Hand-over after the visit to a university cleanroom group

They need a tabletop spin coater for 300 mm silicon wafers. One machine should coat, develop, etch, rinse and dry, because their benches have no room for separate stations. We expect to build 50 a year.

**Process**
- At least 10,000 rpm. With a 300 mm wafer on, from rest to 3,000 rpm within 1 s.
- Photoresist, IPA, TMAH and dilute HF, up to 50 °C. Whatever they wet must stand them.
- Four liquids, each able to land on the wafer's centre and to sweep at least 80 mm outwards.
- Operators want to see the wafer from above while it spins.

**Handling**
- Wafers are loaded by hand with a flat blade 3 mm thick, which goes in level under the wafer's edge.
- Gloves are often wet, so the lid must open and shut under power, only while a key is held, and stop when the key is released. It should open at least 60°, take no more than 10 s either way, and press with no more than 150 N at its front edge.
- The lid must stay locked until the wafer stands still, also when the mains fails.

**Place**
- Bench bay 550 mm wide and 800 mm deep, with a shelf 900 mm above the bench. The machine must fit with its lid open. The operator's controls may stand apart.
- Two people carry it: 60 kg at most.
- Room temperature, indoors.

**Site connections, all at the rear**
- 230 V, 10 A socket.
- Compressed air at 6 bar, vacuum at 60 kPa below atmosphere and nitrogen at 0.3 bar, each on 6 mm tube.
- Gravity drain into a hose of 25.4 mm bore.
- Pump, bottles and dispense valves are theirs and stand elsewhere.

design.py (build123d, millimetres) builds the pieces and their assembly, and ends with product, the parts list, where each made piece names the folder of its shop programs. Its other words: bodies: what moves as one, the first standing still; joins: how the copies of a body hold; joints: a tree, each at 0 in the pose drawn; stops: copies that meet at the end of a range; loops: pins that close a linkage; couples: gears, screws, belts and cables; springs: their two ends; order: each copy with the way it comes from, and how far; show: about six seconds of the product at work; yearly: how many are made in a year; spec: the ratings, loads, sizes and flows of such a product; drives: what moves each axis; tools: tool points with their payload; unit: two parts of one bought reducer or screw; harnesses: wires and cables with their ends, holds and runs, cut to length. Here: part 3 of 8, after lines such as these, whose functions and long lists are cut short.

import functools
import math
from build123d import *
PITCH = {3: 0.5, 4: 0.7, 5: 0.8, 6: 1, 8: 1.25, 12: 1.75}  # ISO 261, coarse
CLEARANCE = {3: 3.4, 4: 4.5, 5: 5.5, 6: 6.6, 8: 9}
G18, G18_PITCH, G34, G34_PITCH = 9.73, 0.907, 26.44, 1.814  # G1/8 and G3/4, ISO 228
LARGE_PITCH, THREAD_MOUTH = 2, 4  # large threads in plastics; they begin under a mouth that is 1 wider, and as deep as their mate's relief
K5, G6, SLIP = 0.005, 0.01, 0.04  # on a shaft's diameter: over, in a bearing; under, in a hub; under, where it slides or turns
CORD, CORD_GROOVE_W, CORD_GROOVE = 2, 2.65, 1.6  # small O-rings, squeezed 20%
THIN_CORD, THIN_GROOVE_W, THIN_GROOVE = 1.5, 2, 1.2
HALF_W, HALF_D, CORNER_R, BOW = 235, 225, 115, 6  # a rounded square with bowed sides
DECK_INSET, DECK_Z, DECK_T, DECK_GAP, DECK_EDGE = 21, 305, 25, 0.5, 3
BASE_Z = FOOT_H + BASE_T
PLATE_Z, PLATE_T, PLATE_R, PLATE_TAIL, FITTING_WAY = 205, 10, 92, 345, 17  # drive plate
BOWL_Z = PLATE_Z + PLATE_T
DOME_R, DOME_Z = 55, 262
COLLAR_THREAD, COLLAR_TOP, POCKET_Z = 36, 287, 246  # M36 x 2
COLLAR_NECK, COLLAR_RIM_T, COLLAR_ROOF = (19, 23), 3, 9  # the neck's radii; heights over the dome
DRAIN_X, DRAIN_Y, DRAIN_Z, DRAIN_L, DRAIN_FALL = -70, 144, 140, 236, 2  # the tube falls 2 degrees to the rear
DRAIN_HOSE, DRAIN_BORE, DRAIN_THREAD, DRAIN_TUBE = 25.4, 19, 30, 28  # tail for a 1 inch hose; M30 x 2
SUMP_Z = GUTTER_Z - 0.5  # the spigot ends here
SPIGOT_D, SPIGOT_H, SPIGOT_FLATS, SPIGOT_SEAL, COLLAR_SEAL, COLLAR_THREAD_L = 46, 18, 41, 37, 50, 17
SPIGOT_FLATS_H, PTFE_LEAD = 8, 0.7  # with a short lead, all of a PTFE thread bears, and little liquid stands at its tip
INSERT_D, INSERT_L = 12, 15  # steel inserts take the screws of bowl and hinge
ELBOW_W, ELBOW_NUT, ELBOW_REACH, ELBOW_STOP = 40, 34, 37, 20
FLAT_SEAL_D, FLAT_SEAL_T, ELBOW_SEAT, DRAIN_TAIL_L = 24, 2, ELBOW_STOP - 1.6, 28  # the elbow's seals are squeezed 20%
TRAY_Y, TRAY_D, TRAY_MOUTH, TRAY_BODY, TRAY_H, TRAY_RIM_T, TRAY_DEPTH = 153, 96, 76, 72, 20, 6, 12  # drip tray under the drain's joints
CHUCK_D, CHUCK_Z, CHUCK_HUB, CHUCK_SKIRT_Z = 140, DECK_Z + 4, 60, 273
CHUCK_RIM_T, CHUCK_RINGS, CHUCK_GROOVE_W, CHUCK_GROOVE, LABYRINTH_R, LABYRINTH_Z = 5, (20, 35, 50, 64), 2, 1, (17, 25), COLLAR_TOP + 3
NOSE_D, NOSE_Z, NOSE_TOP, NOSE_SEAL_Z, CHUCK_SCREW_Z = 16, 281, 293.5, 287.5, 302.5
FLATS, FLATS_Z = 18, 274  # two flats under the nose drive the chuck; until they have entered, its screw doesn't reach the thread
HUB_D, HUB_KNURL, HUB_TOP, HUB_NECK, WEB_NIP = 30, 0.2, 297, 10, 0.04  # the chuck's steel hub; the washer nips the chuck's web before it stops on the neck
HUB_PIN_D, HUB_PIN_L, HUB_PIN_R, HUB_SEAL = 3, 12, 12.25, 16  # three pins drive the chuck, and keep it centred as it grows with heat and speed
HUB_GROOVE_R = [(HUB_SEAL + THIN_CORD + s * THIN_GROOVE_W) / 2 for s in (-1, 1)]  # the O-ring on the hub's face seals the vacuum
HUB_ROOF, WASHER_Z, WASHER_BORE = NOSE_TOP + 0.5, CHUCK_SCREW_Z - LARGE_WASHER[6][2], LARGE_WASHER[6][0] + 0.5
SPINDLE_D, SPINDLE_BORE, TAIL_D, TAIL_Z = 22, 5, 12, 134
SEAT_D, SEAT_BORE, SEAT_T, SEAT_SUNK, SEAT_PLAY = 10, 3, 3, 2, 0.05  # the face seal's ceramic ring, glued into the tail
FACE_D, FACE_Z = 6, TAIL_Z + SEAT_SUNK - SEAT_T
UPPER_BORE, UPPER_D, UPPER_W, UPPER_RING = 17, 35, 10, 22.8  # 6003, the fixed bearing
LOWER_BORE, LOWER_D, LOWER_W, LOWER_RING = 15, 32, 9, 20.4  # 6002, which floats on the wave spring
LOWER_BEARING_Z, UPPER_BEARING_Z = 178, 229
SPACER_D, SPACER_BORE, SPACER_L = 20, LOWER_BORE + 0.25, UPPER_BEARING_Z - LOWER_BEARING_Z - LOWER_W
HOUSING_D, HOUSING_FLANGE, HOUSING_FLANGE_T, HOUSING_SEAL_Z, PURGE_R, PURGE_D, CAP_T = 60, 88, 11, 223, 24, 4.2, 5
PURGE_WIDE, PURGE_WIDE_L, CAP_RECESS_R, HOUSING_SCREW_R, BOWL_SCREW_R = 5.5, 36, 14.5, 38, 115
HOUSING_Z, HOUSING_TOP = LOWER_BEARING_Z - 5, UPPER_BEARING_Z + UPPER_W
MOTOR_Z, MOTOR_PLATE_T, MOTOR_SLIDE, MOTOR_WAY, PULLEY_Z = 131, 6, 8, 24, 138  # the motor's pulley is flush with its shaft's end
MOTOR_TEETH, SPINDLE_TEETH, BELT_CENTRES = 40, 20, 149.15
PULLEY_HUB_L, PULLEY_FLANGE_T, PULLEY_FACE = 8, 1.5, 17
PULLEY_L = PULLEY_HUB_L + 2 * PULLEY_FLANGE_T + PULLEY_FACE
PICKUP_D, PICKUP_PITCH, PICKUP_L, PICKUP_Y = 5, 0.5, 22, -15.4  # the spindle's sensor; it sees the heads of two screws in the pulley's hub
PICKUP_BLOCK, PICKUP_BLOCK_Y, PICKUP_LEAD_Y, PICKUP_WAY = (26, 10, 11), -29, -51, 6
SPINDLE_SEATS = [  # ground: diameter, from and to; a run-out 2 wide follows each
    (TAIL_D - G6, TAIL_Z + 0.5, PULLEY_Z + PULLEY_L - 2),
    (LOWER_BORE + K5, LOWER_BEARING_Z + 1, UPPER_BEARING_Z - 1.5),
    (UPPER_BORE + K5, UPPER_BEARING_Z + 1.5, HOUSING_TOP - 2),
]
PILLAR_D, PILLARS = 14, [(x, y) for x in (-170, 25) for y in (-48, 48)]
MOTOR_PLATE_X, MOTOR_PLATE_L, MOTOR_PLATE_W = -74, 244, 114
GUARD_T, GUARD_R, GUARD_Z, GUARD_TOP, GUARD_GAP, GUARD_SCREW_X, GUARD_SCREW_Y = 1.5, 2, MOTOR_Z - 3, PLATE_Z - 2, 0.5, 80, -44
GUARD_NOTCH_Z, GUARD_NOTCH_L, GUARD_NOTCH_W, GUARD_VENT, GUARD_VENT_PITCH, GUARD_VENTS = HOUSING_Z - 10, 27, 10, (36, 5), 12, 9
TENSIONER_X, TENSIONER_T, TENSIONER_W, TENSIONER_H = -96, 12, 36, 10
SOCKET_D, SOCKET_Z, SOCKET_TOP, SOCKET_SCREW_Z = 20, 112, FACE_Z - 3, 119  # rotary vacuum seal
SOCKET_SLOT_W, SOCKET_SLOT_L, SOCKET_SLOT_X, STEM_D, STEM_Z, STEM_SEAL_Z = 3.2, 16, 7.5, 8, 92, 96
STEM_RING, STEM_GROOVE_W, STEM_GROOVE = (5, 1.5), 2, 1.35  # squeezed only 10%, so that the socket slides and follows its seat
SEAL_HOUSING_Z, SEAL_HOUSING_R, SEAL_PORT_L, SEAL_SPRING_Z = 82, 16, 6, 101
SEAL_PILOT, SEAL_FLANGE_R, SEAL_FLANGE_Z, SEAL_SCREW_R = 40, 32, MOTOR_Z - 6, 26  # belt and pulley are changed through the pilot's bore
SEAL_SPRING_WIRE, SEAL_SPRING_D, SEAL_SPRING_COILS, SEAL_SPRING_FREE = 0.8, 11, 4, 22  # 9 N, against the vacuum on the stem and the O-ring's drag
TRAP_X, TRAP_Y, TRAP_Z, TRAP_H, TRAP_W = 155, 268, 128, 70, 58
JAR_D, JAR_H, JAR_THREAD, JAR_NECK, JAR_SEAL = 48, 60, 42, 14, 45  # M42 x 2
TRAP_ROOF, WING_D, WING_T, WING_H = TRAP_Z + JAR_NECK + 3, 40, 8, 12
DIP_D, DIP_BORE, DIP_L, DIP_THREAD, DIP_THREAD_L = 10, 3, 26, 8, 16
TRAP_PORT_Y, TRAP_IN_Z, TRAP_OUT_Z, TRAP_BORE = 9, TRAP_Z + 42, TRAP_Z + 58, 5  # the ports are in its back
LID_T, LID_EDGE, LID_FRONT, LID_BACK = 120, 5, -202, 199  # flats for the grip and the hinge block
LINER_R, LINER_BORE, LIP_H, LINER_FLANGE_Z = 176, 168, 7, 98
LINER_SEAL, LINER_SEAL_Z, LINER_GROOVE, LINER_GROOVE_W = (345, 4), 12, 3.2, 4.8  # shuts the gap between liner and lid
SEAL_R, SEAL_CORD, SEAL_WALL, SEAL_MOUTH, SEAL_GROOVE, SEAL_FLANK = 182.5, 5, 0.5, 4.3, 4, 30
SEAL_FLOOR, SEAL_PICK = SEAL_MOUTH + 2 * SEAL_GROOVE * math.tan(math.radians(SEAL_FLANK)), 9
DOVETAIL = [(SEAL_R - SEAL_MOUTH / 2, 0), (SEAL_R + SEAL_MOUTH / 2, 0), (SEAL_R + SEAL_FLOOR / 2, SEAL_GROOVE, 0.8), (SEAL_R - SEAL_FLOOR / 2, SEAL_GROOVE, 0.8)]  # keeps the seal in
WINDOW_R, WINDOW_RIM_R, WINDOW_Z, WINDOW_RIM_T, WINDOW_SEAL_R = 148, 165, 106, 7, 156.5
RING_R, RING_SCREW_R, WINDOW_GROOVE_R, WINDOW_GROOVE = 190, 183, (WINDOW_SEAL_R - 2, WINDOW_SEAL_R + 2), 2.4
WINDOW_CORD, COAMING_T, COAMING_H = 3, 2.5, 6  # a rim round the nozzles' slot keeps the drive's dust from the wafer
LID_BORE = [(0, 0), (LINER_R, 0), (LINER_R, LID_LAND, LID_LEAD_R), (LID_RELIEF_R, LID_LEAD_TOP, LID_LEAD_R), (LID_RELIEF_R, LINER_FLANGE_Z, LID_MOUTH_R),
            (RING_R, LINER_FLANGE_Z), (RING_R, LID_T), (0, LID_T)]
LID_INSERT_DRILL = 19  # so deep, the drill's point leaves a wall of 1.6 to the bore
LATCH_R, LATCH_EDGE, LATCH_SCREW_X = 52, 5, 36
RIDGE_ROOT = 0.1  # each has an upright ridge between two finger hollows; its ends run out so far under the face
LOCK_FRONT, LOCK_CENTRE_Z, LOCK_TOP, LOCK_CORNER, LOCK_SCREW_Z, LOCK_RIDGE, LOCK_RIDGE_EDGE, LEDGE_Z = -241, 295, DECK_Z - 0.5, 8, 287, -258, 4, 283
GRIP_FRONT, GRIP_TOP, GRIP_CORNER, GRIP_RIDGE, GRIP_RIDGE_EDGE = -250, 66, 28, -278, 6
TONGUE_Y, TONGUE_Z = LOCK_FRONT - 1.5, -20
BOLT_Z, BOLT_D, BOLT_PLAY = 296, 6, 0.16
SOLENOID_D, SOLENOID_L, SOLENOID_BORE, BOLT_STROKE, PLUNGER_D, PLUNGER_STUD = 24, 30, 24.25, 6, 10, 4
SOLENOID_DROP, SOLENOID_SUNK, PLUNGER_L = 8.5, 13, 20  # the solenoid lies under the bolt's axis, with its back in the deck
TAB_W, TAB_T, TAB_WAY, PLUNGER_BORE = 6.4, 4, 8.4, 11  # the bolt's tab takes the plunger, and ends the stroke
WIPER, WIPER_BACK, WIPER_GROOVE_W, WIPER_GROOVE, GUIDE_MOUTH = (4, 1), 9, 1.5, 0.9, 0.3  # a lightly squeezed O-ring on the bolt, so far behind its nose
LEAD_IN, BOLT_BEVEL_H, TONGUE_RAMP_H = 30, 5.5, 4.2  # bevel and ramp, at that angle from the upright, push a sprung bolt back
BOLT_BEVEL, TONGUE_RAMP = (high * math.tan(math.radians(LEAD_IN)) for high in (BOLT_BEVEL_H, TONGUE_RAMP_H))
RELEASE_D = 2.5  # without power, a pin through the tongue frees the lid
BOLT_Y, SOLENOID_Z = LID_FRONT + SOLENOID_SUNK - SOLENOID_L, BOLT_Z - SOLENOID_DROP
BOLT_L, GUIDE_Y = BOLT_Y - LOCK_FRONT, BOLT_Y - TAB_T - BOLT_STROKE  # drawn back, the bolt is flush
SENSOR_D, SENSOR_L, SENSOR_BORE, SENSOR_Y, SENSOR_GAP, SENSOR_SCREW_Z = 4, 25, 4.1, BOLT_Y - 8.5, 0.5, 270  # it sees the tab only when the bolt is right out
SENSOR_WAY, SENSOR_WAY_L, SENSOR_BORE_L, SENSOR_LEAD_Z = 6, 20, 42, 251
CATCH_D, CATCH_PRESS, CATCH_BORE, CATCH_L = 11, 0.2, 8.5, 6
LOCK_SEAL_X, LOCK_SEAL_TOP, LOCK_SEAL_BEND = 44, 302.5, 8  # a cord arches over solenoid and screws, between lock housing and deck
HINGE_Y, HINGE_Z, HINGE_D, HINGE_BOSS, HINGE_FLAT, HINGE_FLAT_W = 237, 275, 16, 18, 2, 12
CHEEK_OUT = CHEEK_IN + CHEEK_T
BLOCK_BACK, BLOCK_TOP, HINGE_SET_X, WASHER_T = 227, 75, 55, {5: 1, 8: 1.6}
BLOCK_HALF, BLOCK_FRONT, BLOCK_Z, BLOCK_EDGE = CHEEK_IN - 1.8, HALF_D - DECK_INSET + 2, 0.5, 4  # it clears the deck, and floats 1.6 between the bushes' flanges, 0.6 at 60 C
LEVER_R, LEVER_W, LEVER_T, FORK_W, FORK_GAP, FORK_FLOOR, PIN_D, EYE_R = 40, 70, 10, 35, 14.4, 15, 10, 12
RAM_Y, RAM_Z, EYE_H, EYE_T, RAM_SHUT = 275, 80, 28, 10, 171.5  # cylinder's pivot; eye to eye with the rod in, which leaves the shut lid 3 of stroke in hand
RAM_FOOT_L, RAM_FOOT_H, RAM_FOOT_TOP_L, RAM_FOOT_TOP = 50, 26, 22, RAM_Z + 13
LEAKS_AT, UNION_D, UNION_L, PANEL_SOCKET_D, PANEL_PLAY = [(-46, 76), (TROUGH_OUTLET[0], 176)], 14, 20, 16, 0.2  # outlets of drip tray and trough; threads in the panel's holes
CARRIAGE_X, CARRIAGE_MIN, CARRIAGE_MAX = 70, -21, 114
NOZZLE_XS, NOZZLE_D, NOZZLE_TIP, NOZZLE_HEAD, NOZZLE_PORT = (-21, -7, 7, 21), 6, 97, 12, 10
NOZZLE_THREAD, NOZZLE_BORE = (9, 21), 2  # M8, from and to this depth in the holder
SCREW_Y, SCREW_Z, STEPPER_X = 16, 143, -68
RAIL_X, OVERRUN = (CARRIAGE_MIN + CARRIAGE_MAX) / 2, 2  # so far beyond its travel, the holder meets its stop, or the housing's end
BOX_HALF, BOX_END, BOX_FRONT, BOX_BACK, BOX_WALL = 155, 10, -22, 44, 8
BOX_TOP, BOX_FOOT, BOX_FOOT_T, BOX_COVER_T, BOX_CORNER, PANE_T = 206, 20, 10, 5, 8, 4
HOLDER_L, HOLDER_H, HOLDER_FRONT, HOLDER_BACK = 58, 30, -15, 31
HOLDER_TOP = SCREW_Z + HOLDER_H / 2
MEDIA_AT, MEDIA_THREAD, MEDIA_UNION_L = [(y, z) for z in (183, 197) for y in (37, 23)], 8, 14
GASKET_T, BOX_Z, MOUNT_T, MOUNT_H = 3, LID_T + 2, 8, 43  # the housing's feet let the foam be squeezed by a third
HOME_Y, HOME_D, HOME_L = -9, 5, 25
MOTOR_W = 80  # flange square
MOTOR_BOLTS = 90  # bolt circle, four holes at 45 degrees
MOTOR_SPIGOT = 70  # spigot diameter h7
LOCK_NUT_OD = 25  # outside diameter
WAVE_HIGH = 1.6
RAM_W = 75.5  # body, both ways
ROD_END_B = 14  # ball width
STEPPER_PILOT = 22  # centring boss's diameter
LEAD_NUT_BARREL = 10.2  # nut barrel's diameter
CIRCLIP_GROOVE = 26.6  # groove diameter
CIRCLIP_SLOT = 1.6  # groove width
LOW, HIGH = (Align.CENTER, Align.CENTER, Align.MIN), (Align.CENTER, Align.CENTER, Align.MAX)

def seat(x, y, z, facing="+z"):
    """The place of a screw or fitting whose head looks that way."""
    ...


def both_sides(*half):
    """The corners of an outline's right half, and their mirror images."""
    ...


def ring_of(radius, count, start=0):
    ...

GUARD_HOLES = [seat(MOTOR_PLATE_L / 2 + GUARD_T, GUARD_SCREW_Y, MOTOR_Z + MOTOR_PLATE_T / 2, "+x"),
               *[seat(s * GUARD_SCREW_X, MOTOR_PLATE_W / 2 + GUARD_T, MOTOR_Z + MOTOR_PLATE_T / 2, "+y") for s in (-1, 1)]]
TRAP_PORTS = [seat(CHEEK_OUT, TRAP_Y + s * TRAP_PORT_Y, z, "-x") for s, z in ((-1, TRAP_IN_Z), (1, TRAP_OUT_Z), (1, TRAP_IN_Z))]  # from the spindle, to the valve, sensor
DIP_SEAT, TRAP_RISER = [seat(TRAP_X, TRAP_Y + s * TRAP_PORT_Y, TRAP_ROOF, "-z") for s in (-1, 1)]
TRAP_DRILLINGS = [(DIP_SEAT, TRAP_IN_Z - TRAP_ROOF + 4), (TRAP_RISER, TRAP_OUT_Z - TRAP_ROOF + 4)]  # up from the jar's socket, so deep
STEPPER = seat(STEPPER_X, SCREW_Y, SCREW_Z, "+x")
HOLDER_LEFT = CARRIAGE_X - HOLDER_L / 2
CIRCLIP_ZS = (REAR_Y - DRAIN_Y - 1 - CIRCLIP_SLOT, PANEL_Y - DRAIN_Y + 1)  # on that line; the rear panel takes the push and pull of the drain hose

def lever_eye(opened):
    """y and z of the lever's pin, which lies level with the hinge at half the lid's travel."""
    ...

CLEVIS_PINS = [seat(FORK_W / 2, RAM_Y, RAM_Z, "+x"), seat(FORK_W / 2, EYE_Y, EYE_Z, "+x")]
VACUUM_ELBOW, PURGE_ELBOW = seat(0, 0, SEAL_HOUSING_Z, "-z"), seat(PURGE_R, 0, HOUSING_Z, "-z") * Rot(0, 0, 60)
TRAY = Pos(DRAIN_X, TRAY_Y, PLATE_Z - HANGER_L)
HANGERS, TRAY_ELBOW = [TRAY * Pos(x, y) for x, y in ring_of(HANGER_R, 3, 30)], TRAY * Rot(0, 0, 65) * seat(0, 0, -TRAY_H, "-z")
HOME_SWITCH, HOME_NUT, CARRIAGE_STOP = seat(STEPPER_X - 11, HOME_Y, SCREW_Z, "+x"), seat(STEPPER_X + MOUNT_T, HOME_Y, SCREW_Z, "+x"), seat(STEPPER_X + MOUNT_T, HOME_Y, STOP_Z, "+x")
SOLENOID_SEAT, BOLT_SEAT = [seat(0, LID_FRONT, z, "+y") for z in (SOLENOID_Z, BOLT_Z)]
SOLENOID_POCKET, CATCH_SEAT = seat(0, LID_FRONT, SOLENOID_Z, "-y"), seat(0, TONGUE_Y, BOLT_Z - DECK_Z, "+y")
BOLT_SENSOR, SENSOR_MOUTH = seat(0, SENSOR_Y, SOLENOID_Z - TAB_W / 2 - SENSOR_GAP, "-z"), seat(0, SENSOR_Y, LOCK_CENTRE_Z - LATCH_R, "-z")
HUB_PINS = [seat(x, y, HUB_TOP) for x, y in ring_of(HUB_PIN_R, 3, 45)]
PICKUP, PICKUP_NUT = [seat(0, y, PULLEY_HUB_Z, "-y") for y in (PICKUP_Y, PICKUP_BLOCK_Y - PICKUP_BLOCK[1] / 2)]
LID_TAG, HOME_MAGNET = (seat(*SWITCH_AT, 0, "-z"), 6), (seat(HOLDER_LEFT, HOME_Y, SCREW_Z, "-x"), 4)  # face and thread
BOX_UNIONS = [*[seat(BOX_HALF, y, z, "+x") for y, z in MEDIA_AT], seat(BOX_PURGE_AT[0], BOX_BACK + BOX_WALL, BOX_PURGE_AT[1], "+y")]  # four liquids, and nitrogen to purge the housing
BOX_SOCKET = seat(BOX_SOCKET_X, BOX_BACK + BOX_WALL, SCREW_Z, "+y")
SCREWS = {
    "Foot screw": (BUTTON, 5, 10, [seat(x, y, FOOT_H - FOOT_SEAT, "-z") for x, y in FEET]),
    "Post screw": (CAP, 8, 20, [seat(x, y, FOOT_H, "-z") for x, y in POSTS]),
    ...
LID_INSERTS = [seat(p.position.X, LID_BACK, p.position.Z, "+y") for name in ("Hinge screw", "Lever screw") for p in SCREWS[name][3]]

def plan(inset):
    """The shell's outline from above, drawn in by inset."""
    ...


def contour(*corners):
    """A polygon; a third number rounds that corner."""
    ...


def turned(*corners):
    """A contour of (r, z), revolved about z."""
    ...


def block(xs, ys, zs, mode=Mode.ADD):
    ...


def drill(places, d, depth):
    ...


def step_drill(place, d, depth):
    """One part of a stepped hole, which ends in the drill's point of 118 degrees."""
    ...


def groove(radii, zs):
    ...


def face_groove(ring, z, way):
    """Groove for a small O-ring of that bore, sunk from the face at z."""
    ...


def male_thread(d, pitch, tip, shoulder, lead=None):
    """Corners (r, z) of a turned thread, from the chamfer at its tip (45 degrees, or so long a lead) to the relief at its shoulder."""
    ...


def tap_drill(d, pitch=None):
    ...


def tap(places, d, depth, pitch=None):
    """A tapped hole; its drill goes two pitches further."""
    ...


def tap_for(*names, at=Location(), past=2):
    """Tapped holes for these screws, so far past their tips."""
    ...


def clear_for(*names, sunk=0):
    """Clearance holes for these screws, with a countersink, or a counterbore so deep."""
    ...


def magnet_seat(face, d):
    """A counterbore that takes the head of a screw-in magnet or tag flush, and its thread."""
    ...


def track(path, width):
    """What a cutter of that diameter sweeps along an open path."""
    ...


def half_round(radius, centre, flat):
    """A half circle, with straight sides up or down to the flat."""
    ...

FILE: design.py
def make_splash_collar():  # its neck stands in the chuck's groove as a labyrinth
    bore, top, floor = SPINDLE_D / 2 + 0.5, COLLAR_TOP - DOME_Z, FLATS_Z - DOME_Z - 3
    inner, outer = COLLAR_NECK
    with BuildPart() as collar:
        add(turned((bore, -COLLAR_THREAD_L), *male_thread(COLLAR_THREAD, LARGE_PITCH, -COLLAR_THREAD_L, 0, PTFE_LEAD), (DOME_R, 0), (DOME_R, COLLAR_RIM_T),
                   (outer, COLLAR_ROOF, 2), (outer, top), (inner, top), (inner, floor), (bore, floor)))
        face_groove(COLLAR_SEAL, 0, 1)
    return collar.part


def make_drain_spigot():  # it ends just under the gutter's floor
    end, top, bore = DRAIN_Z + ELBOW_STOP - BOWL_Z, SUMP_Z - BOWL_Z, DRAIN_BORE / 2
    neck = end + ELBOW_REACH - ELBOW_STOP + 5
    with BuildPart() as spigot:
        add(turned((bore, end), *male_thread(G34, G34_PITCH, end, neck), (DRAIN_TUBE / 2, neck), (DRAIN_TUBE / 2, -SPIGOT_H, 2), (SPIGOT_D / 2, -SPIGOT_H), (SPIGOT_D / 2, 0),
                   *reversed(male_thread(DRAIN_THREAD, LARGE_PITCH, top, 0, PTFE_LEAD)), (bore + 2, top), (bore, top - 2)))
        face_groove(SPIGOT_SEAL, 0, -1)
        for s in (-1, 1):
            block((s * SPIGOT_FLATS / 2, s * SPIGOT_D), (-SPIGOT_D, SPIGOT_D), (-SPIGOT_H, SPIGOT_FLATS_H - SPIGOT_H), Mode.SUBTRACT)  # spanner flats
    return spigot.part


def make_drain_tube():
    length, tail, bore, neck = DRAIN_L, DRAIN_HOSE / 2 - 0.5, DRAIN_BORE / 2, ELBOW_REACH - ELBOW_STOP + 5
    barbs = [corner for z in (length - 18, length - 9, length) for corner in ((tail, z - 6), (tail + 1.2, z - 6), (tail + 1.2, z - 5.5), (tail, z))]
    with BuildPart() as tube:
        add(turned((bore, 0), *male_thread(G34, G34_PITCH, 0, neck), (DRAIN_TUBE / 2, neck), (DRAIN_TUBE / 2, length - DRAIN_TAIL_L), (tail, length - DRAIN_TAIL_L), *barbs, (bore, length)))
        for z in (along - ELBOW_STOP for along in CIRCLIP_ZS):
            groove((CIRCLIP_GROOVE / 2, DRAIN_TUBE / 2), (z, z + CIRCLIP_SLOT))
    return tube.part


def make_drip_tray():  # what leaks at the drain runs out at the rear, and not into the power supply
    with BuildPart() as tray:
        add(turned((G18 / 2, -TRAY_H), (TRAY_BODY / 2, -TRAY_H, 2), (TRAY_BODY / 2, -TRAY_RIM_T, 1), (TRAY_D / 2, -TRAY_RIM_T), (TRAY_D / 2, 0),
                   (TRAY_MOUTH / 2, 0), (G18 / 2 + 1, -TRAY_DEPTH), (G18 / 2, -TRAY_DEPTH)))
        drill([TRAY.inverse() * place for place in HANGERS], CLEARANCE[4], TRAY_RIM_T)
    return tray.part


def ridge_outlines(face, crest, flank, *side):
    """A ridge from above and from the side; flank: half its width and a radius, at its foot and at its crest."""
    (foot, hollow), (top, nose) = flank
    above = contour(*both_sides((LATCH_R + 5, LID_FRONT), (LATCH_R + 5, face), (foot, face, hollow), (top, crest, nose)))
    return above, Plane.YZ * contour((LID_FRONT, side[0][1]), *side, (LID_FRONT, side[-1][1]))

def ridge(outlines, face, edge):
    """What stands before the face, with rounded edges."""
    above, side = outlines
    with BuildPart() as body:
        extrude(above, DECK_Z, both=True)
        extrude(side, 2 * LATCH_R, both=True, mode=Mode.INTERSECT)
        split(bisect_by=Plane.XZ.offset(-face))
        fillet(body.edges() - body.edges().group_by(Axis.Y)[-1] - body.edges().filter_by(Axis.Z), edge)
    return body.part


def lock_outline():
    shape = half_round(LATCH_R, LOCK_CENTRE_Z, LOCK_TOP)
    with BuildSketch(Plane.XZ.offset(-LID_FRONT)) as outline:
        add(shape)
        fillet(outline.vertices().group_by(Axis.Y)[-1], LOCK_CORNER)
    return outline.sketch


def lock_ridge():  # it ends in a ledge under the grip's tongue
    root, low = LOCK_FRONT + RIDGE_ROOT, LOCK_CENTRE_Z - LATCH_R - 10
    return ridge_outlines(LOCK_FRONT, LOCK_RIDGE, ((22, 16), (13, 10)), (LOCK_RIDGE - 1, low), (LOCK_RIDGE - 1, LEDGE_Z - 3), (root, LEDGE_Z, 7), (root, LOCK_TOP))


def lock_seal_path():
    with BuildLine() as path:
        FilletPolyline(*both_sides((LOCK_SEAL_X, DECK_Z - DECK_T), (LOCK_SEAL_X, LOCK_SEAL_TOP)), radius=LOCK_SEAL_BEND)
    return Plane.XZ.offset(-LID_FRONT) * path.wire()


def tab_slot():
    return Plane.XZ.offset(-LID_FRONT) * SlotCenterPoint((0, BOLT_Z - SOLENOID_DROP / 2), (0, BOLT_Z), TAB_WAY)


def make_lock_housing():
    outline, nose, slot, seal_groove = lock_outline(), ridge(lock_ridge(), LOCK_FRONT, LOCK_RIDGE_EDGE), tab_slot(), track(lock_seal_path(), THIN_GROOVE_W)
    with BuildPart() as housing:
        extrude(outline, LID_FRONT - LOCK_FRONT, dir=(0, -1, 0))
        add(nose)
        extrude(outline, LID_FRONT - LOCK_RIDGE + 1, dir=(0, -1, 0), mode=Mode.INTERSECT)
        walls = [face for face in housing.faces() if abs(face.normal_at().Y) < 0.001]
        fillet([edge for wall in walls for edge in wall.edges() if edge.center().Y < LOCK_FRONT + 0.1], LATCH_EDGE)
        drill([SOLENOID_SEAT], SOLENOID_BORE, LID_FRONT - BOLT_Y)
        drill([SOLENOID_SEAT], PLUNGER_BORE, LID_FRONT - GUIDE_Y)
        extrude(slot, LID_FRONT - GUIDE_Y, dir=(0, -1, 0), mode=Mode.SUBTRACT)
        drill([BOLT_SEAT], BOLT_D, LID_FRONT - LOCK_FRONT)
        chamfer(housing.edges().filter_by(GeomType.CIRCLE).sort_by_distance((0, GUIDE_Y, BOLT_Z))[0], GUIDE_MOUTH)  # lead-in for the bolt's O-ring
        extrude(seal_groove, THIN_GROOVE, dir=(0, -1, 0), mode=Mode.SUBTRACT)
        clear_for("Lock housing screw", sunk=20)
        step_drill(SENSOR_MOUTH, SENSOR_WAY, SENSOR_WAY_L)  # the bolt's sensor goes in from below
        step_drill(SENSOR_MOUTH, SENSOR_BORE, SENSOR_BORE_L)
        drill([seat(0, LID_FRONT, SENSOR_LEAD_Z, "+y")], SENSOR_WAY + 1, LID_FRONT - SENSOR_Y)
        drill([seat(0, LID_FRONT, SENSOR_SCREW_Z, "+y")], CLEARANCE[4], LID_FRONT - SENSOR_Y - SENSOR_D / 2 - SCREWS["Bolt sensor screw"][2])
        tap_for("Bolt sensor screw", past=4.5)
    return housing.part


def bolt_as_turned():
    r, disc, wiper = (BOLT_D - BOLT_PLAY) / 2, SOLENOID_DROP + TAB_W / 2 + 0.3, BOLT_L - WIPER_BACK
    with BuildPart() as bolt:
        add(turned((0, 0), (disc, 0), (disc, TAB_T), (r, TAB_T), (r, BOLT_L), (0, BOLT_L)))
        groove((BOLT_D / 2 - WIPER_GROOVE, r), (wiper - WIPER_GROOVE_W / 2, wiper + WIPER_GROOVE_W / 2))
    return bolt.part


def make_lock_bolt():  # the plunger is screwed into its tab, and so keeps the bevel uppermost
    blank = bolt_as_turned()
    bevel = Plane.YZ * contour((BOLT_D / 2, BOLT_L), (BOLT_D / 2 - BOLT_BEVEL_H, BOLT_L), (BOLT_D / 2, BOLT_L - BOLT_BEVEL))
    with BuildPart() as bolt:
        add(blank)
        with BuildSketch():
            with Locations((0, -SOLENOID_DROP / 2)):
                SlotCenterToCenter(SOLENOID_DROP, TAB_W, rotation=90)
        extrude(amount=BOLT_L, mode=Mode.INTERSECT)
        extrude(bevel, BOLT_D, both=True, mode=Mode.SUBTRACT)
        drill([seat(0, -SOLENOID_DROP, 0, "-z")], 3, TAB_T)  # M3
    return bolt.part


def make_trap_head():
    with BuildPart() as head:
        block((CHEEK_OUT, TRAP_X + TRAP_W / 2), (TRAP_Y - TRAP_W / 2, TRAP_Y + TRAP_W / 2), (TRAP_Z, TRAP_Z + TRAP_H))
        fillet(head.edges().filter_by(Axis.Z).group_by(Axis.X)[-1], 10)
        drill([seat(TRAP_X, TRAP_Y, TRAP_ROOF)], JAR_THREAD, TRAP_ROOF - TRAP_Z)
        drill([seat(TRAP_X, TRAP_Y, TRAP_ROOF)], JAR_THREAD + 0.5, 2 * LARGE_PITCH)  # the thread's relief
        for place, depth in TRAP_DRILLINGS:
            step_drill(place, tap_drill(DIP_THREAD), depth)
        drill([DIP_SEAT], DIP_THREAD, DIP_THREAD_L + 3)
        tap(TRAP_PORTS, G18, 8, G18_PITCH)
        drill(TRAP_PORTS, TRAP_BORE, TRAP_X - CHEEK_OUT)
        tap_for("Trap screw")
    return head.part


def make_dip_tube():  # leads what is sucked in past the outlet, into the jar
    r, bore = DIP_D / 2, DIP_BORE / 2
    return turned((bore, -DIP_THREAD_L), *male_thread(DIP_THREAD, PITCH[DIP_THREAD], -DIP_THREAD_L, 0), (r, 0), (r, DIP_L), (bore, DIP_L))


def make_trap_jar():  # holds 40 ml under the dip tube
    bore = JAR_THREAD / 2 - 4
    with BuildPart() as jar:
        add(turned((0, -JAR_H - WING_H), (WING_D / 2, -JAR_H - WING_H, 2), (WING_D / 2, -JAR_H), (JAR_D / 2, -JAR_H, 3), (JAR_D / 2, -5), (JAR_D / 2 + 3, -5), (JAR_D / 2 + 3, 0),
                   *reversed(male_thread(JAR_THREAD, LARGE_PITCH, JAR_NECK, 0)), (bore, JAR_NECK), (bore, 4 - JAR_H), (0, 4 - JAR_H)))
        face_groove(JAR_SEAL, 0, -1)
        for s in (-1, 1):
            block((-WING_D, WING_D), (s * WING_T / 2, s * WING_D), (-JAR_H - WING_H, -JAR_H), Mode.SUBTRACT)  # leaves a wing for the fingers
    return jar.part


# ======== Spindle ========


def chuck_as_turned():
    r, skirt, recess, bore, neck = CHUCK_D / 2, CHUCK_SKIRT_Z - CHUCK_Z, LABYRINTH_R[1], HUB_D / 2, HUB_NECK / 2
    boss, roof, web = FLATS_Z - CHUCK_Z, HUB_TOP - CHUCK_Z, WASHER_Z + WEB_NIP - CHUCK_Z
    return turned((WASHER_BORE / 2, 0), (r, 0), (r, -CHUCK_RIM_T), (CHUCK_HUB / 2, -13, 4), (CHUCK_HUB / 2, skirt), (recess, skirt), (recess, boss),
                  (bore, boss), (bore, roof), (neck, roof), (neck, web), (WASHER_BORE / 2, web))


def make_chuck():
    with BuildPart() as chuck:
        add(chuck_as_turned())
        groove(LABYRINTH_R, (FLATS_Z - CHUCK_Z, LABYRINTH_Z - CHUCK_Z))
        for pin in HUB_PINS:
            step_drill(pin * seat(0, 0, -CHUCK_Z, "-z"), HUB_PIN_D, HUB_PIN_L / 2 + 0.5)
        for ring in CHUCK_RINGS:  # vacuum grooves
            groove((ring - CHUCK_GROOVE_W / 2, ring + CHUCK_GROOVE_W / 2), (-CHUCK_GROOVE, 0))
        with BuildSketch():
            for turn in (0, 90):
                SlotCenterToCenter(2 * CHUCK_RINGS[-1] - 1, CHUCK_GROOVE_W, rotation=turn)
        extrude(amount=-CHUCK_GROOVE, mode=Mode.SUBTRACT)
    return chuck.part


def hub_as_turned():
    r, neck, bore, hole = (HUB_D + HUB_KNURL) / 2, (HUB_NECK - SLIP) / 2, NOSE_D / 2, CLEARANCE[6] / 2
    return turned((bore + 0.6, FLATS_Z), (r, FLATS_Z), (r, HUB_TOP - 2), (r - 0.5, HUB_TOP), (neck, HUB_TOP), (neck, WASHER_Z - 0.5), (neck - 0.2, WASHER_Z),
                  (hole, WASHER_Z), (hole, HUB_ROOF), (bore, HUB_ROOF), (bore, NOSE_Z + 1.5), (bore + 0.6, NOSE_Z))


def make_chuck_hub():  # knurled, and pressed into the chuck; the screw clamps it on the spindle's shoulder, steel on steel
    with BuildPart() as hub:
        add(hub_as_turned())
        block((-HUB_D, HUB_D), (-FLATS / 2, FLATS / 2), (FLATS_Z, NOSE_Z), Mode.SUBTRACT)  # takes the spindle's flats
        groove(HUB_GROOVE_R, (HUB_TOP - THIN_GROOVE, HUB_TOP))
        drill(HUB_PINS, HUB_PIN_D, HUB_PIN_L / 2)
        for pin in HUB_PINS:
            step_drill(pin, HUB_PIN_D - 0.25, HUB_PIN_L / 2 + 2)
    return hub.part


def make_spindle():
    nose, bore, pulley_top = (NOSE_D - SLIP) / 2, SPINDLE_BORE / 2, PULLEY_Z + PULLEY_L
    (tail, tail_z), (lower, lower_z), (upper, upper_z) = [(d / 2, low) for d, low, _ in SPINDLE_SEATS]
    with BuildPart() as spindle:
        add(turned((bore, TAIL_Z), (tail - 0.15, TAIL_Z), (tail, tail_z), (tail, pulley_top), *male_thread(LOWER_BORE, 1, pulley_top, lower_z),
                   (lower, lower_z), (lower, upper_z - 1), (upper - 0.4, upper_z - 1), (upper, upper_z), (upper, HOUSING_TOP), (SPINDLE_D / 2, HOUSING_TOP),
                   (SPINDLE_D / 2, NOSE_Z), (nose, NOSE_Z), (nose, NOSE_TOP - 1), (nose - 0.5, NOSE_TOP), (bore, NOSE_TOP)))
        for d, _, high in SPINDLE_SEATS:
            groove((round(d) / 2 - 0.2, d / 2), (high, high + 2))
        groove((NOSE_D / 2 - CORD_GROOVE, NOSE_D / 2), (NOSE_SEAL_Z - CORD_GROOVE_W / 2, NOSE_SEAL_Z + CORD_GROOVE_W / 2))
        drill([seat(0, 0, NOSE_TOP)], 6, 14)
        drill([seat(0, 0, TAIL_Z, "-z")], SEAT_D + SEAT_PLAY, SEAT_SUNK)
        for s in (-1, 1):
            block((-SPINDLE_D, SPINDLE_D), (s * (FLATS - SLIP) / 2, s * SPINDLE_D), (FLATS_Z - 1, NOSE_Z), Mode.SUBTRACT)
        block((-TAIL_D, 0.5 - TAIL_D / 2), (-TAIL_D, TAIL_D), (PULLEY_Z, PULLEY_Z + PULLEY_HUB_L), Mode.SUBTRACT)  # flat for the pulley's screw
    return spindle.part


def make_spindle_housing():  # both seats are H7, bored from the top
    r, flange_z, spring_z = HOUSING_D / 2, PLATE_Z - HOUSING_FLANGE_T, LOWER_BEARING_Z - WAVE_HIGH
    pilot, neck, lip = r - SLIP / 2, r - 0.1, LOCK_NUT_OD / 2 + 0.75
    with BuildPart() as housing:
        add(turned((lip, HOUSING_Z), (r - 0.5, HOUSING_Z), (r, HOUSING_Z + 0.5), (r, flange_z, 1), (HOUSING_FLANGE / 2, flange_z), (HOUSING_FLANGE / 2, PLATE_Z),
                   (pilot, PLATE_Z), (pilot, BOWL_Z - 1), (neck, BOWL_Z), (neck, HOUSING_TOP - 2), (neck - 0.7, HOUSING_TOP),
                   (UPPER_D / 2 + 0.3, HOUSING_TOP), (UPPER_D / 2, HOUSING_TOP - 0.6), (UPPER_D / 2, UPPER_BEARING_Z),
                   (LOWER_D / 2 + 0.2, UPPER_BEARING_Z), (LOWER_D / 2 + 0.2, LOWER_BEARING_Z + LOWER_W + 3), (LOWER_D / 2, LOWER_BEARING_Z + LOWER_W + 2),
                   (LOWER_D / 2, spring_z), (lip, spring_z)))
        groove((r - 2, r), (HOUSING_SEAL_Z - 1.7, HOUSING_SEAL_Z + 1.7))
        drill([PURGE_ELBOW], PURGE_D, HOUSING_TOP - HOUSING_Z)  # nitrogen rises here to the labyrinth
        step_drill(seat(PURGE_R, 0, HOUSING_TOP), PURGE_WIDE, PURGE_WIDE_L)
        tap([PURGE_ELBOW], 5, 6)
        clear_for("Housing screw")
        tap_for("Bearing cap screw")
    return housing.part


def make_bearing_cap():
    top = HOUSING_TOP + CAP_T
    with BuildPart() as cap:
        add(turned((CAP_RECESS_R, HOUSING_TOP), (HOUSING_D / 2 - 0.2, HOUSING_TOP), (HOUSING_D / 2 - 0.2, top), (SPINDLE_D / 2 + 0.25, top),
                   (SPINDLE_D / 2 + 0.25, HOUSING_TOP + 1), (CAP_RECESS_R, HOUSING_TOP + 1)))
        drill([seat(PURGE_R, 0, top)], PURGE_D, CAP_T)
        clear_for("Bearing cap screw")
    return cap.part


@functools.cache
def sleeve(outside, bore, length):
    with BuildPart() as tube:
        Cylinder(outside / 2, length, align=LOW)
        drill([Pos(0, 0, length)], bore, length)
    return tube.part


def make_bearing_spacer():
    return sleeve(SPACER_D, SPACER_BORE, SPACER_L)


def make_motor_pillar():
    length = PLATE_Z - MOTOR_Z - MOTOR_PLATE_T
    with BuildPart() as pillar:
        Cylinder(PILLAR_D / 2, length, align=LOW)
        drill([seat(0, 0, 0, "-z"), seat(0, 0, length)], 5, 14)
    return pillar.part


def make_motor_plate():
    with BuildPart() as plate:
        with BuildSketch(Plane.XY.offset(MOTOR_Z)):
            with Locations((MOTOR_PLATE_X, 0)):
                RectangleRounded(MOTOR_PLATE_L, MOTOR_PLATE_W, 8)
            Circle(SEAL_PILOT / 2, mode=Mode.SUBTRACT)  # centres the seal housing
            with Locations((-BELT_CENTRES, 0)):  # the motor slides to tension the belt
                SlotCenterToCenter(MOTOR_SLIDE, MOTOR_SPIGOT + 0.4, mode=Mode.SUBTRACT)
                Rectangle(MOTOR_W, MOTOR_WAY, align=(Align.MAX, Align.CENTER), mode=Mode.SUBTRACT)  # without its pulley, it comes out to the side
                with Locations(*ring_of(MOTOR_BOLTS / 2, 4, 45)):
                    SlotCenterToCenter(MOTOR_SLIDE, CLEARANCE[5], mode=Mode.SUBTRACT)
            with Locations((0, -MOTOR_PLATE_W / 2)):
                SlotCenterToCenter(MOTOR_PLATE_W + 2 * PICKUP_LEAD_Y, PICKUP_WAY, rotation=90, mode=Mode.SUBTRACT)  # for the spindle sensor's cable
        extrude(amount=MOTOR_PLATE_T)
        clear_for("Motor plate screw")
        tap_for("Seal housing screw", "Tensioner screw", "Guard screw", "Pickup block screw", "Upper tie screw")
    return plate.part


def make_belt_tensioner():  # its jack screw pushes the motor along the slots
    with BuildPart() as tensioner:
        with Locations((TENSIONER_X, 0, MOTOR_Z)):
            Box(TENSIONER_T, TENSIONER_W, TENSIONER_H, align=HIGH)
        clear_for("Tensioner screw")
        tap_for("Jack screw")
    return tensioner.part


def make_pickup_block():
    with BuildPart() as holder:
        with Locations((0, PICKUP_BLOCK_Y, MOTOR_Z + MOTOR_PLATE_T)):
            Box(*PICKUP_BLOCK, align=LOW)
        drill([PICKUP_NUT], PICKUP_D, PICKUP_BLOCK[1])  # M5 x 0.5
        clear_for("Pickup block screw")
    return holder.part


def make_belt_guard():  # two of them close the room between motor plate and drive plate, and keep hands, hoses and leads off the belt
    x, y, t = MOTOR_PLATE_L / 2, MOTOR_PLATE_W / 2, GUARD_T
    section = contour((-x - t, y), (x, y, GUARD_R), (x, GUARD_GAP - y), (x + t, GUARD_GAP - y), (x + t, y + t, GUARD_R + t), (-x - t, y + t))
    with BuildPart() as guard:
        extrude(Pos(0, 0, GUARD_Z) * section, GUARD_TOP - GUARD_Z, dir=(0, 0, 1))
        with BuildSketch(Plane.YZ.offset(x)):
            with Locations((GUARD_GAP - y, GUARD_NOTCH_Z)):
                SlotOverall(2 * GUARD_NOTCH_L, GUARD_NOTCH_W)  # for the nitrogen hose
        with BuildSketch(Plane.XZ.offset(-y - t)):
            with Locations((0, GUARD_NOTCH_Z)):
                with GridLocations(GUARD_VENT_PITCH, 1, GUARD_VENTS, 1):
                    SlotOverall(*GUARD_VENT, rotation=90)
        extrude(amount=t, mode=Mode.SUBTRACT)
        drill(GUARD_HOLES, CLEARANCE[3], t)
    return guard.part


def make_seal_housing():
    r, pilot = SEAL_HOUSING_R, SEAL_PILOT / 2 - 0.05
    with BuildPart() as housing:
        add(turned((STEM_D / 2, SEAL_HOUSING_Z), (r, SEAL_HOUSING_Z), (r, SEAL_FLANGE_Z, 1), (SEAL_FLANGE_R, SEAL_FLANGE_Z), (SEAL_FLANGE_R, MOTOR_Z),
                   (pilot, MOTOR_Z), (pilot, MOTOR_Z + 2.5), (pilot - 0.5, MOTOR_Z + 3),
                   (SOCKET_D / 2 + 0.8, MOTOR_Z + 3), (SOCKET_D / 2, MOTOR_Z + 1), (SOCKET_D / 2, SEAL_SPRING_Z),
                   (STEM_D / 2 + 0.5, SEAL_SPRING_Z), (STEM_D / 2, SEAL_SPRING_Z - 1.5)))
        tap([VACUUM_ELBOW], G18, SEAL_PORT_L, G18_PITCH)
        tap_for("Socket screw")
        clear_for("Seal housing screw")
    return housing.part


def make_seal_socket():  # its lapped nose runs on the flat seat ring, so it needn't be centred; it slides, but a screw's tip keeps it from turning
    r, stem, bore = SOCKET_D / 2 - 0.1, STEM_D / 2 - 0.05, SEAT_BORE / 2
    with BuildPart() as socket:
        add(turned((bore, STEM_Z), (stem - 0.5, STEM_Z), (stem, STEM_Z + 1), (stem, SOCKET_Z), (r, SOCKET_Z), (r, SOCKET_TOP),
                   (FACE_D / 2, SOCKET_TOP), (FACE_D / 2, FACE_Z), (bore, FACE_Z)))
        groove((STEM_D / 2 - STEM_GROOVE, stem), (STEM_SEAL_Z - STEM_GROOVE_W / 2, STEM_SEAL_Z + STEM_GROOVE_W / 2))
        with BuildSketch(Plane.YZ.offset(SOCKET_SLOT_X)):
            with Locations((0, SOCKET_TOP)):
                SlotOverall(2 * SOCKET_SLOT_L, SOCKET_SLOT_W, rotation=90)
        extrude(amount=r, mode=Mode.SUBTRACT)
    return socket.part


def make_seal_spring():
    return sleeve(SEAL_SPRING_D, SEAL_SPRING_D - 2 * SEAL_SPRING_WIRE, SOCKET_Z - SEAL_SPRING_Z)


# ======== Lid and hinge ========


def make_lid():
    with BuildPart() as lid:
        extrude(plan(DECK_INSET), LID_T, dir=(0, 0, 1))
        chamfer(lid.edges().group_by(Axis.Z)[-1], LID_EDGE)
        fillet(lid.edges().group_by(Axis.Z)[0], DECK_EDGE)
        for ys in ((-HALF_D, LID_FRONT), (LID_BACK, HALF_D)):
            block((-HALF_W, HALF_W), ys, (0, LID_T), Mode.SUBTRACT)
        add(turned(*LID_BORE), mode=Mode.SUBTRACT)
        add(turned(*DOVETAIL), mode=Mode.SUBTRACT)
        drill([seat(0, SEAL_R, 0, "-z")], SEAL_PICK, SEAL_GROOVE)  # the seal is picked out here
        magnet_seat(*LID_TAG)
        tap_for("Grip screw", "Window screw")
        drill(LID_INSERTS, INSERT_D, INSERT_L + 1)  # M12
        drill(LID_INSERTS, tap_drill(INSERT_D), LID_INSERT_DRILL)
    return lid.part


def make_lid_liner():  # takes the spray; its lip drips inside the bowl
    r = LINER_R - 0.2
    with BuildPart() as liner:
        add(turned((LINER_BORE + 2, -LIP_H), (LINER_R - 4, -LIP_H), (LINER_R - 2, 0), (r, 0), (r, LINER_FLANGE_Z), (RING_R - 0.5, LINER_FLANGE_Z), (RING_R - 0.5, WINDOW_Z),
                   (WINDOW_R, WINDOW_Z), (WINDOW_R, WINDOW_Z - 3), (LINER_BORE, WINDOW_Z - 35, 70), (LINER_BORE, 0)))
        groove((LINER_R - LINER_GROOVE, r), (LINER_SEAL_Z - LINER_GROOVE_W / 2, LINER_SEAL_Z + LINER_GROOVE_W / 2))
        groove(WINDOW_GROOVE_R, (WINDOW_Z - WINDOW_GROOVE, WINDOW_Z))
        clear_for("Window screw")
    return liner.part


def make_window():
    left, right = CARRIAGE_MIN + NOZZLE_XS[0], CARRIAGE_MAX + NOZZLE_XS[-1]
    with BuildPart() as window:
        Cylinder(WINDOW_RIM_R - 0.5, WINDOW_RIM_T, align=LOW)
        Cylinder(WINDOW_R - 0.25, LID_T - WINDOW_Z, align=LOW)
        for wall, mode in ((COAMING_T, Mode.ADD), (0, Mode.SUBTRACT)):
            with BuildSketch():
                with Locations(((left + right) / 2, 0)):
                    SlotCenterToCenter(right - left + OVERRUN, NOZZLE_D + 3 + 2 * wall)
            extrude(amount=LID_T - WINDOW_Z + COAMING_H, mode=mode)
    return window.part


def make_window_ring():
    step = WINDOW_Z + WINDOW_RIM_T
    with BuildPart() as ring:
        add(turned((WINDOW_RIM_R, WINDOW_Z), (RING_R - 0.5, WINDOW_Z), (RING_R - 0.5, LID_T), (WINDOW_R, LID_T), (WINDOW_R, step), (WINDOW_RIM_R, step)))
        clear_for("Window screw", sunk=6)
        drill(SCREWS["Dispenser screw"][3], 5, BOX_FOOT_T + LID_T - WINDOW_Z)
        tap_for("Lid clip screw", past=6)
    return ring.part


def grip_outline():
    return Plane.XZ.offset(-LID_FRONT) * contour(*both_sides((LATCH_R, TONGUE_Z, LOCK_CORNER), (LATCH_R, GRIP_TOP, GRIP_CORNER)))


def grip_ridge():  # a finger lifts the lid under it
    root = GRIP_FRONT + RIDGE_ROOT
    return ridge_outlines(GRIP_FRONT, GRIP_RIDGE, ((27, 28), (11, 14)), (root, TONGUE_Z), (root, -10, 10), (GRIP_RIDGE - 1, 4), (GRIP_RIDGE - 1, 40, 14), (root, 45, 7), (root, GRIP_TOP))


def make_grip():
    outline, nose = grip_outline(), ridge(grip_ridge(), GRIP_FRONT, GRIP_RIDGE_EDGE)
    ramp = Plane.YZ * contour((TONGUE_Y - TONGUE_RAMP, TONGUE_Z), (TONGUE_Y, TONGUE_Z), (TONGUE_Y, TONGUE_Z + TONGUE_RAMP_H))
    with BuildPart() as grip:
        extrude(outline, LID_FRONT - GRIP_FRONT, dir=(0, -1, 0))
        fillet(grip.edges().group_by(Axis.Y)[0], LATCH_EDGE)
        add(nose)
        block((-LATCH_R, LATCH_R), (TONGUE_Y, LID_FRONT), (TONGUE_Z, 0), Mode.SUBTRACT)
        extrude(ramp, LATCH_R, both=True, mode=Mode.SUBTRACT)
        drill([CATCH_SEAT], CATCH_D, CATCH_L)
        drill([CATCH_SEAT], RELEASE_D, TONGUE_Y - GRIP_RIDGE)
        clear_for("Grip screw", sunk=20)
    return grip.part


def make_catch():  # a knurled bush that is pressed into the tongue
    r, bore = (CATCH_D + CATCH_PRESS) / 2, CATCH_BORE / 2
    return turned((bore, -CATCH_L), (r - 0.3, -CATCH_L), (r, 1 - CATCH_L), (r, 0), (bore, 0))

def hinge_section():
    z, ((back_y, back_z), (front_y, front_z)) = HINGE_Z - DECK_Z, ring_of(HINGE_BOSS, 2, 35)
    leaf = contour((LID_BACK, BLOCK_Z), (BLOCK_FRONT, BLOCK_Z), (BLOCK_FRONT, -12, 10), (HINGE_Y + front_y, z + front_z), (HINGE_Y + back_y, z + back_z), (BLOCK_BACK, 10, 10),
                   (BLOCK_BACK, BLOCK_TOP, BLOCK_EDGE), (LID_BACK, BLOCK_TOP))
    with BuildSketch(Plane.YZ) as section:
        add(leaf)
        with Locations((HINGE_Y, z)):
            Circle(HINGE_BOSS)
            Circle(HINGE_D / 2, mode=Mode.SUBTRACT)
    return section.sketch


def make_hinge_block():
    section = hinge_section()
    with BuildPart() as hinge:
        extrude(section, BLOCK_HALF, both=True)
        clear_for("Hinge screw", "Lever screw")
        tap_for("Hinge set screw", "Lid clip screw")
    return hinge.part


def make_hinge_shaft():
    with BuildPart() as shaft:
        Cylinder((HINGE_D - 1.5 * SLIP) / 2, 2 * CHEEK_OUT - 2)
        chamfer(shaft.edges().filter_by(GeomType.CIRCLE), 1)
        for z in (-HINGE_SET_X, HINGE_SET_X):
            block((-HINGE_D, HINGE_D), (HINGE_D / 2 - HINGE_FLAT, HINGE_D), (z - HINGE_FLAT_W / 2, z + HINGE_FLAT_W / 2), Mode.SUBTRACT)  # flats for the set screws
    return shaft.part


def lever_gap():
    z = lever_eye(0)[1] - DECK_Z
    return Plane.XZ.offset(-BLOCK_BACK - LEVER_T) * half_round(FORK_GAP / 2, z + EYE_R, z - 2 * EYE_R)


def make_lid_lever():
    y, z, gap = lever_eye(0)[0], lever_eye(0)[1] - DECK_Z, lever_gap()
    face, half, low, high = BLOCK_BACK + LEVER_T, LEVER_W / 2, 16, 70
    (out_y, out_z), (in_y, in_z) = ring_of(EYE_R, 2, 35)
    side = contour((BLOCK_BACK, low), (face, low, 10), (y + in_y, z + in_z), (y + out_y, z + out_z), (face, high), (BLOCK_BACK, high))
    with BuildPart() as lever:
        with BuildSketch(Plane.YZ):
            add(side)
            with Locations((y, z)):
                Circle(EYE_R)
                Circle(PIN_D / 2, mode=Mode.SUBTRACT)
        extrude(amount=half, both=True)
        for s in (-1, 1):
            block((s * FORK_W / 2, s * half), (face, y + 20), (z - 20, high), Mode.SUBTRACT)
        extrude(gap, y + 20 - face, dir=(0, 1, 0), mode=Mode.SUBTRACT)
        clear_for("Lever screw")
    return lever.part


def make_cylinder_eye():
    with BuildPart() as eye:
        with BuildSketch(Plane.XY.offset(EYE_H)):
            RectangleRounded(RAM_W, RAM_W, 8)
        extrude(amount=-EYE_T)
        extrude(Plane.YZ * half_round(EYE_R, 0, EYE_H - EYE_T), ROD_END_B / 2, both=True)
        drill([seat(FORK_W / 2, 0, 0, "+x")], PIN_D, FORK_W)
        clear_for("Cylinder eye screw")
    return eye.part


def make_cylinder_foot():
    section = Pos(RAM_Y, 0) * contour(*both_sides((RAM_FOOT_L / 2, BASE_Z), (RAM_FOOT_L / 2, BASE_Z + RAM_FOOT_H), (RAM_FOOT_TOP_L / 2, RAM_FOOT_TOP, 8)))
    with BuildPart() as foot:
        extrude(Plane.YZ * section, FORK_W / 2, both=True)
        block((-FORK_GAP / 2, FORK_GAP / 2), (RAM_Y - RAM_FOOT_L / 2, RAM_Y + RAM_FOOT_L / 2), (RAM_Z - FORK_FLOOR, RAM_Z + FORK_FLOOR), Mode.SUBTRACT)
        drill(CLEVIS_PINS[:1], PIN_D, FORK_W)
        tap_for("Cylinder foot screw")
    return foot.part


def make_clevis_pin():
    r, end = (PIN_D - SLIP) / 2, -FORK_W - 4
    with BuildPart() as pin:
        add(turned((0, 3), (7, 3), (7, 0), (r, 0), (r, end + 1), (r - 1, end), (0, end)))
        groove((4, r), (-FORK_W - 1.2, -FORK_W - 0.1))
    return pin.part


# ======== Dispenser ========


def box_plan(z, half, *front):
    """The dispenser from above; front: its y, and the radius of its corners there if they are round."""
    return Pos(0, 0, z) * contour(*both_sides((half, *front), (half, BOX_BACK + BOX_WALL, BOX_CORNER)))


def make_dispenser_housing():
    walls, feet, inside = box_plan(BOX_Z, BOX_HALF, BOX_FRONT), box_plan(LID_T, BOX_HALF + BOX_FOOT, BOX_FRONT, BOX_CORNER), BOX_HALF - BOX_END
    with BuildPart() as housing:
        extrude(walls, BOX_TOP - BOX_Z, dir=(0, 0, 1))
        extrude(feet, BOX_FOOT_T, dir=(0, 0, 1))
        block((-BOX_HALF - 0.5, BOX_HALF + 0.5), (BOX_FRONT, BOX_BACK + BOX_WALL), (LID_T, BOX_Z), Mode.SUBTRACT)  # room for the gasket
        block((-inside, inside), (BOX_FRONT, BOX_BACK), (BOX_Z, BOX_TOP), Mode.SUBTRACT)
        drill(BOX_UNIONS, MEDIA_THREAD, BOX_END)  # M8
        drill([BOX_SOCKET], PANEL_SOCKET_D, BOX_WALL)  # M16 x 1.5
        clear_for("Dispenser screw", "Rail screw", "Mount screw")
        tap_for("Dispenser cover screw", "Pane screw", "Comb screw")
    return housing.part


def make_stepper_mount():
    with BuildPart() as mount:
        block((STEPPER_X, STEPPER_X + MOUNT_T), (HOLDER_FRONT, BOX_BACK), (SCREW_Z - MOUNT_H / 2, SCREW_Z + MOUNT_H / 2))
        drill([STEPPER * Pos(0, 0, MOUNT_T)], STEPPER_PILOT, MOUNT_T)  # NEMA 17
        drill([HOME_SWITCH * Pos(0, 0, HOME_L)], HOME_D, HOME_L)  # M5
        drill([CARRIAGE_STOP], 4, MOUNT_T)  # M4
        clear_for("Stepper screw")
        tap_for("Mount screw")
    return mount.part


def make_dispenser_gasket():  # closed cells
    outline, inside = box_plan(LID_T, BOX_HALF, BOX_FRONT - PANE_T - 1), BOX_HALF - BOX_END
    with BuildPart() as gasket:
        extrude(outline, GASKET_T, dir=(0, 0, 1))
        with BuildSketch(Plane.XY.offset(LID_T)):
            with Locations((0, BOX_FRONT)):
                Rectangle(2 * inside, BOX_BACK - BOX_FRONT, align=(Align.CENTER, Align.MIN))
            Circle(WINDOW_R - 2, mode=Mode.INTERSECT)  # it covers the joint of window and ring
        extrude(amount=GASKET_T, mode=Mode.SUBTRACT)
    return gasket.part


def make_dispenser_cover():
    outline = box_plan(BOX_TOP, BOX_HALF, BOX_FRONT - PANE_T)
    with BuildPart() as cover:
        extrude(outline, BOX_COVER_T, dir=(0, 0, 1))
        clear_for("Dispenser cover screw")
    return cover.part


def make_dispenser_pane():
    with BuildPart() as pane:
        block((-BOX_HALF, BOX_HALF), (BOX_FRONT - PANE_T, BOX_FRONT), (BOX_Z, BOX_TOP))
        clear_for("Pane screw")
    return pane.part


def make_nozzle_holder():
    ports = [seat(CARRIAGE_X + x, 0, HOLDER_TOP) for x in NOZZLE_XS]
    with BuildPart() as holder:
        block((HOLDER_LEFT, HOLDER_LEFT + HOLDER_L), (HOLDER_FRONT, HOLDER_BACK), (HOLDER_TOP - HOLDER_H, HOLDER_TOP))
        drill([seat(HOLDER_LEFT, SCREW_Y, SCREW_Z, "-x")], LEAD_NUT_BARREL + 0.1, HOLDER_L)
        magnet_seat(*HOME_MAGNET)
        drill(ports, tap_drill(8), HOLDER_H)
        drill(ports, 8, NOZZLE_THREAD[1] + 2)
        drill(ports, 8.5, NOZZLE_THREAD[0])
        clear_for("Holder screw", sunk=HOLDER_BACK - HOLDER_FRONT)
        tap_for("Lead nut screw")
        tap_for("Arm screw", past=1)
    return holder.part
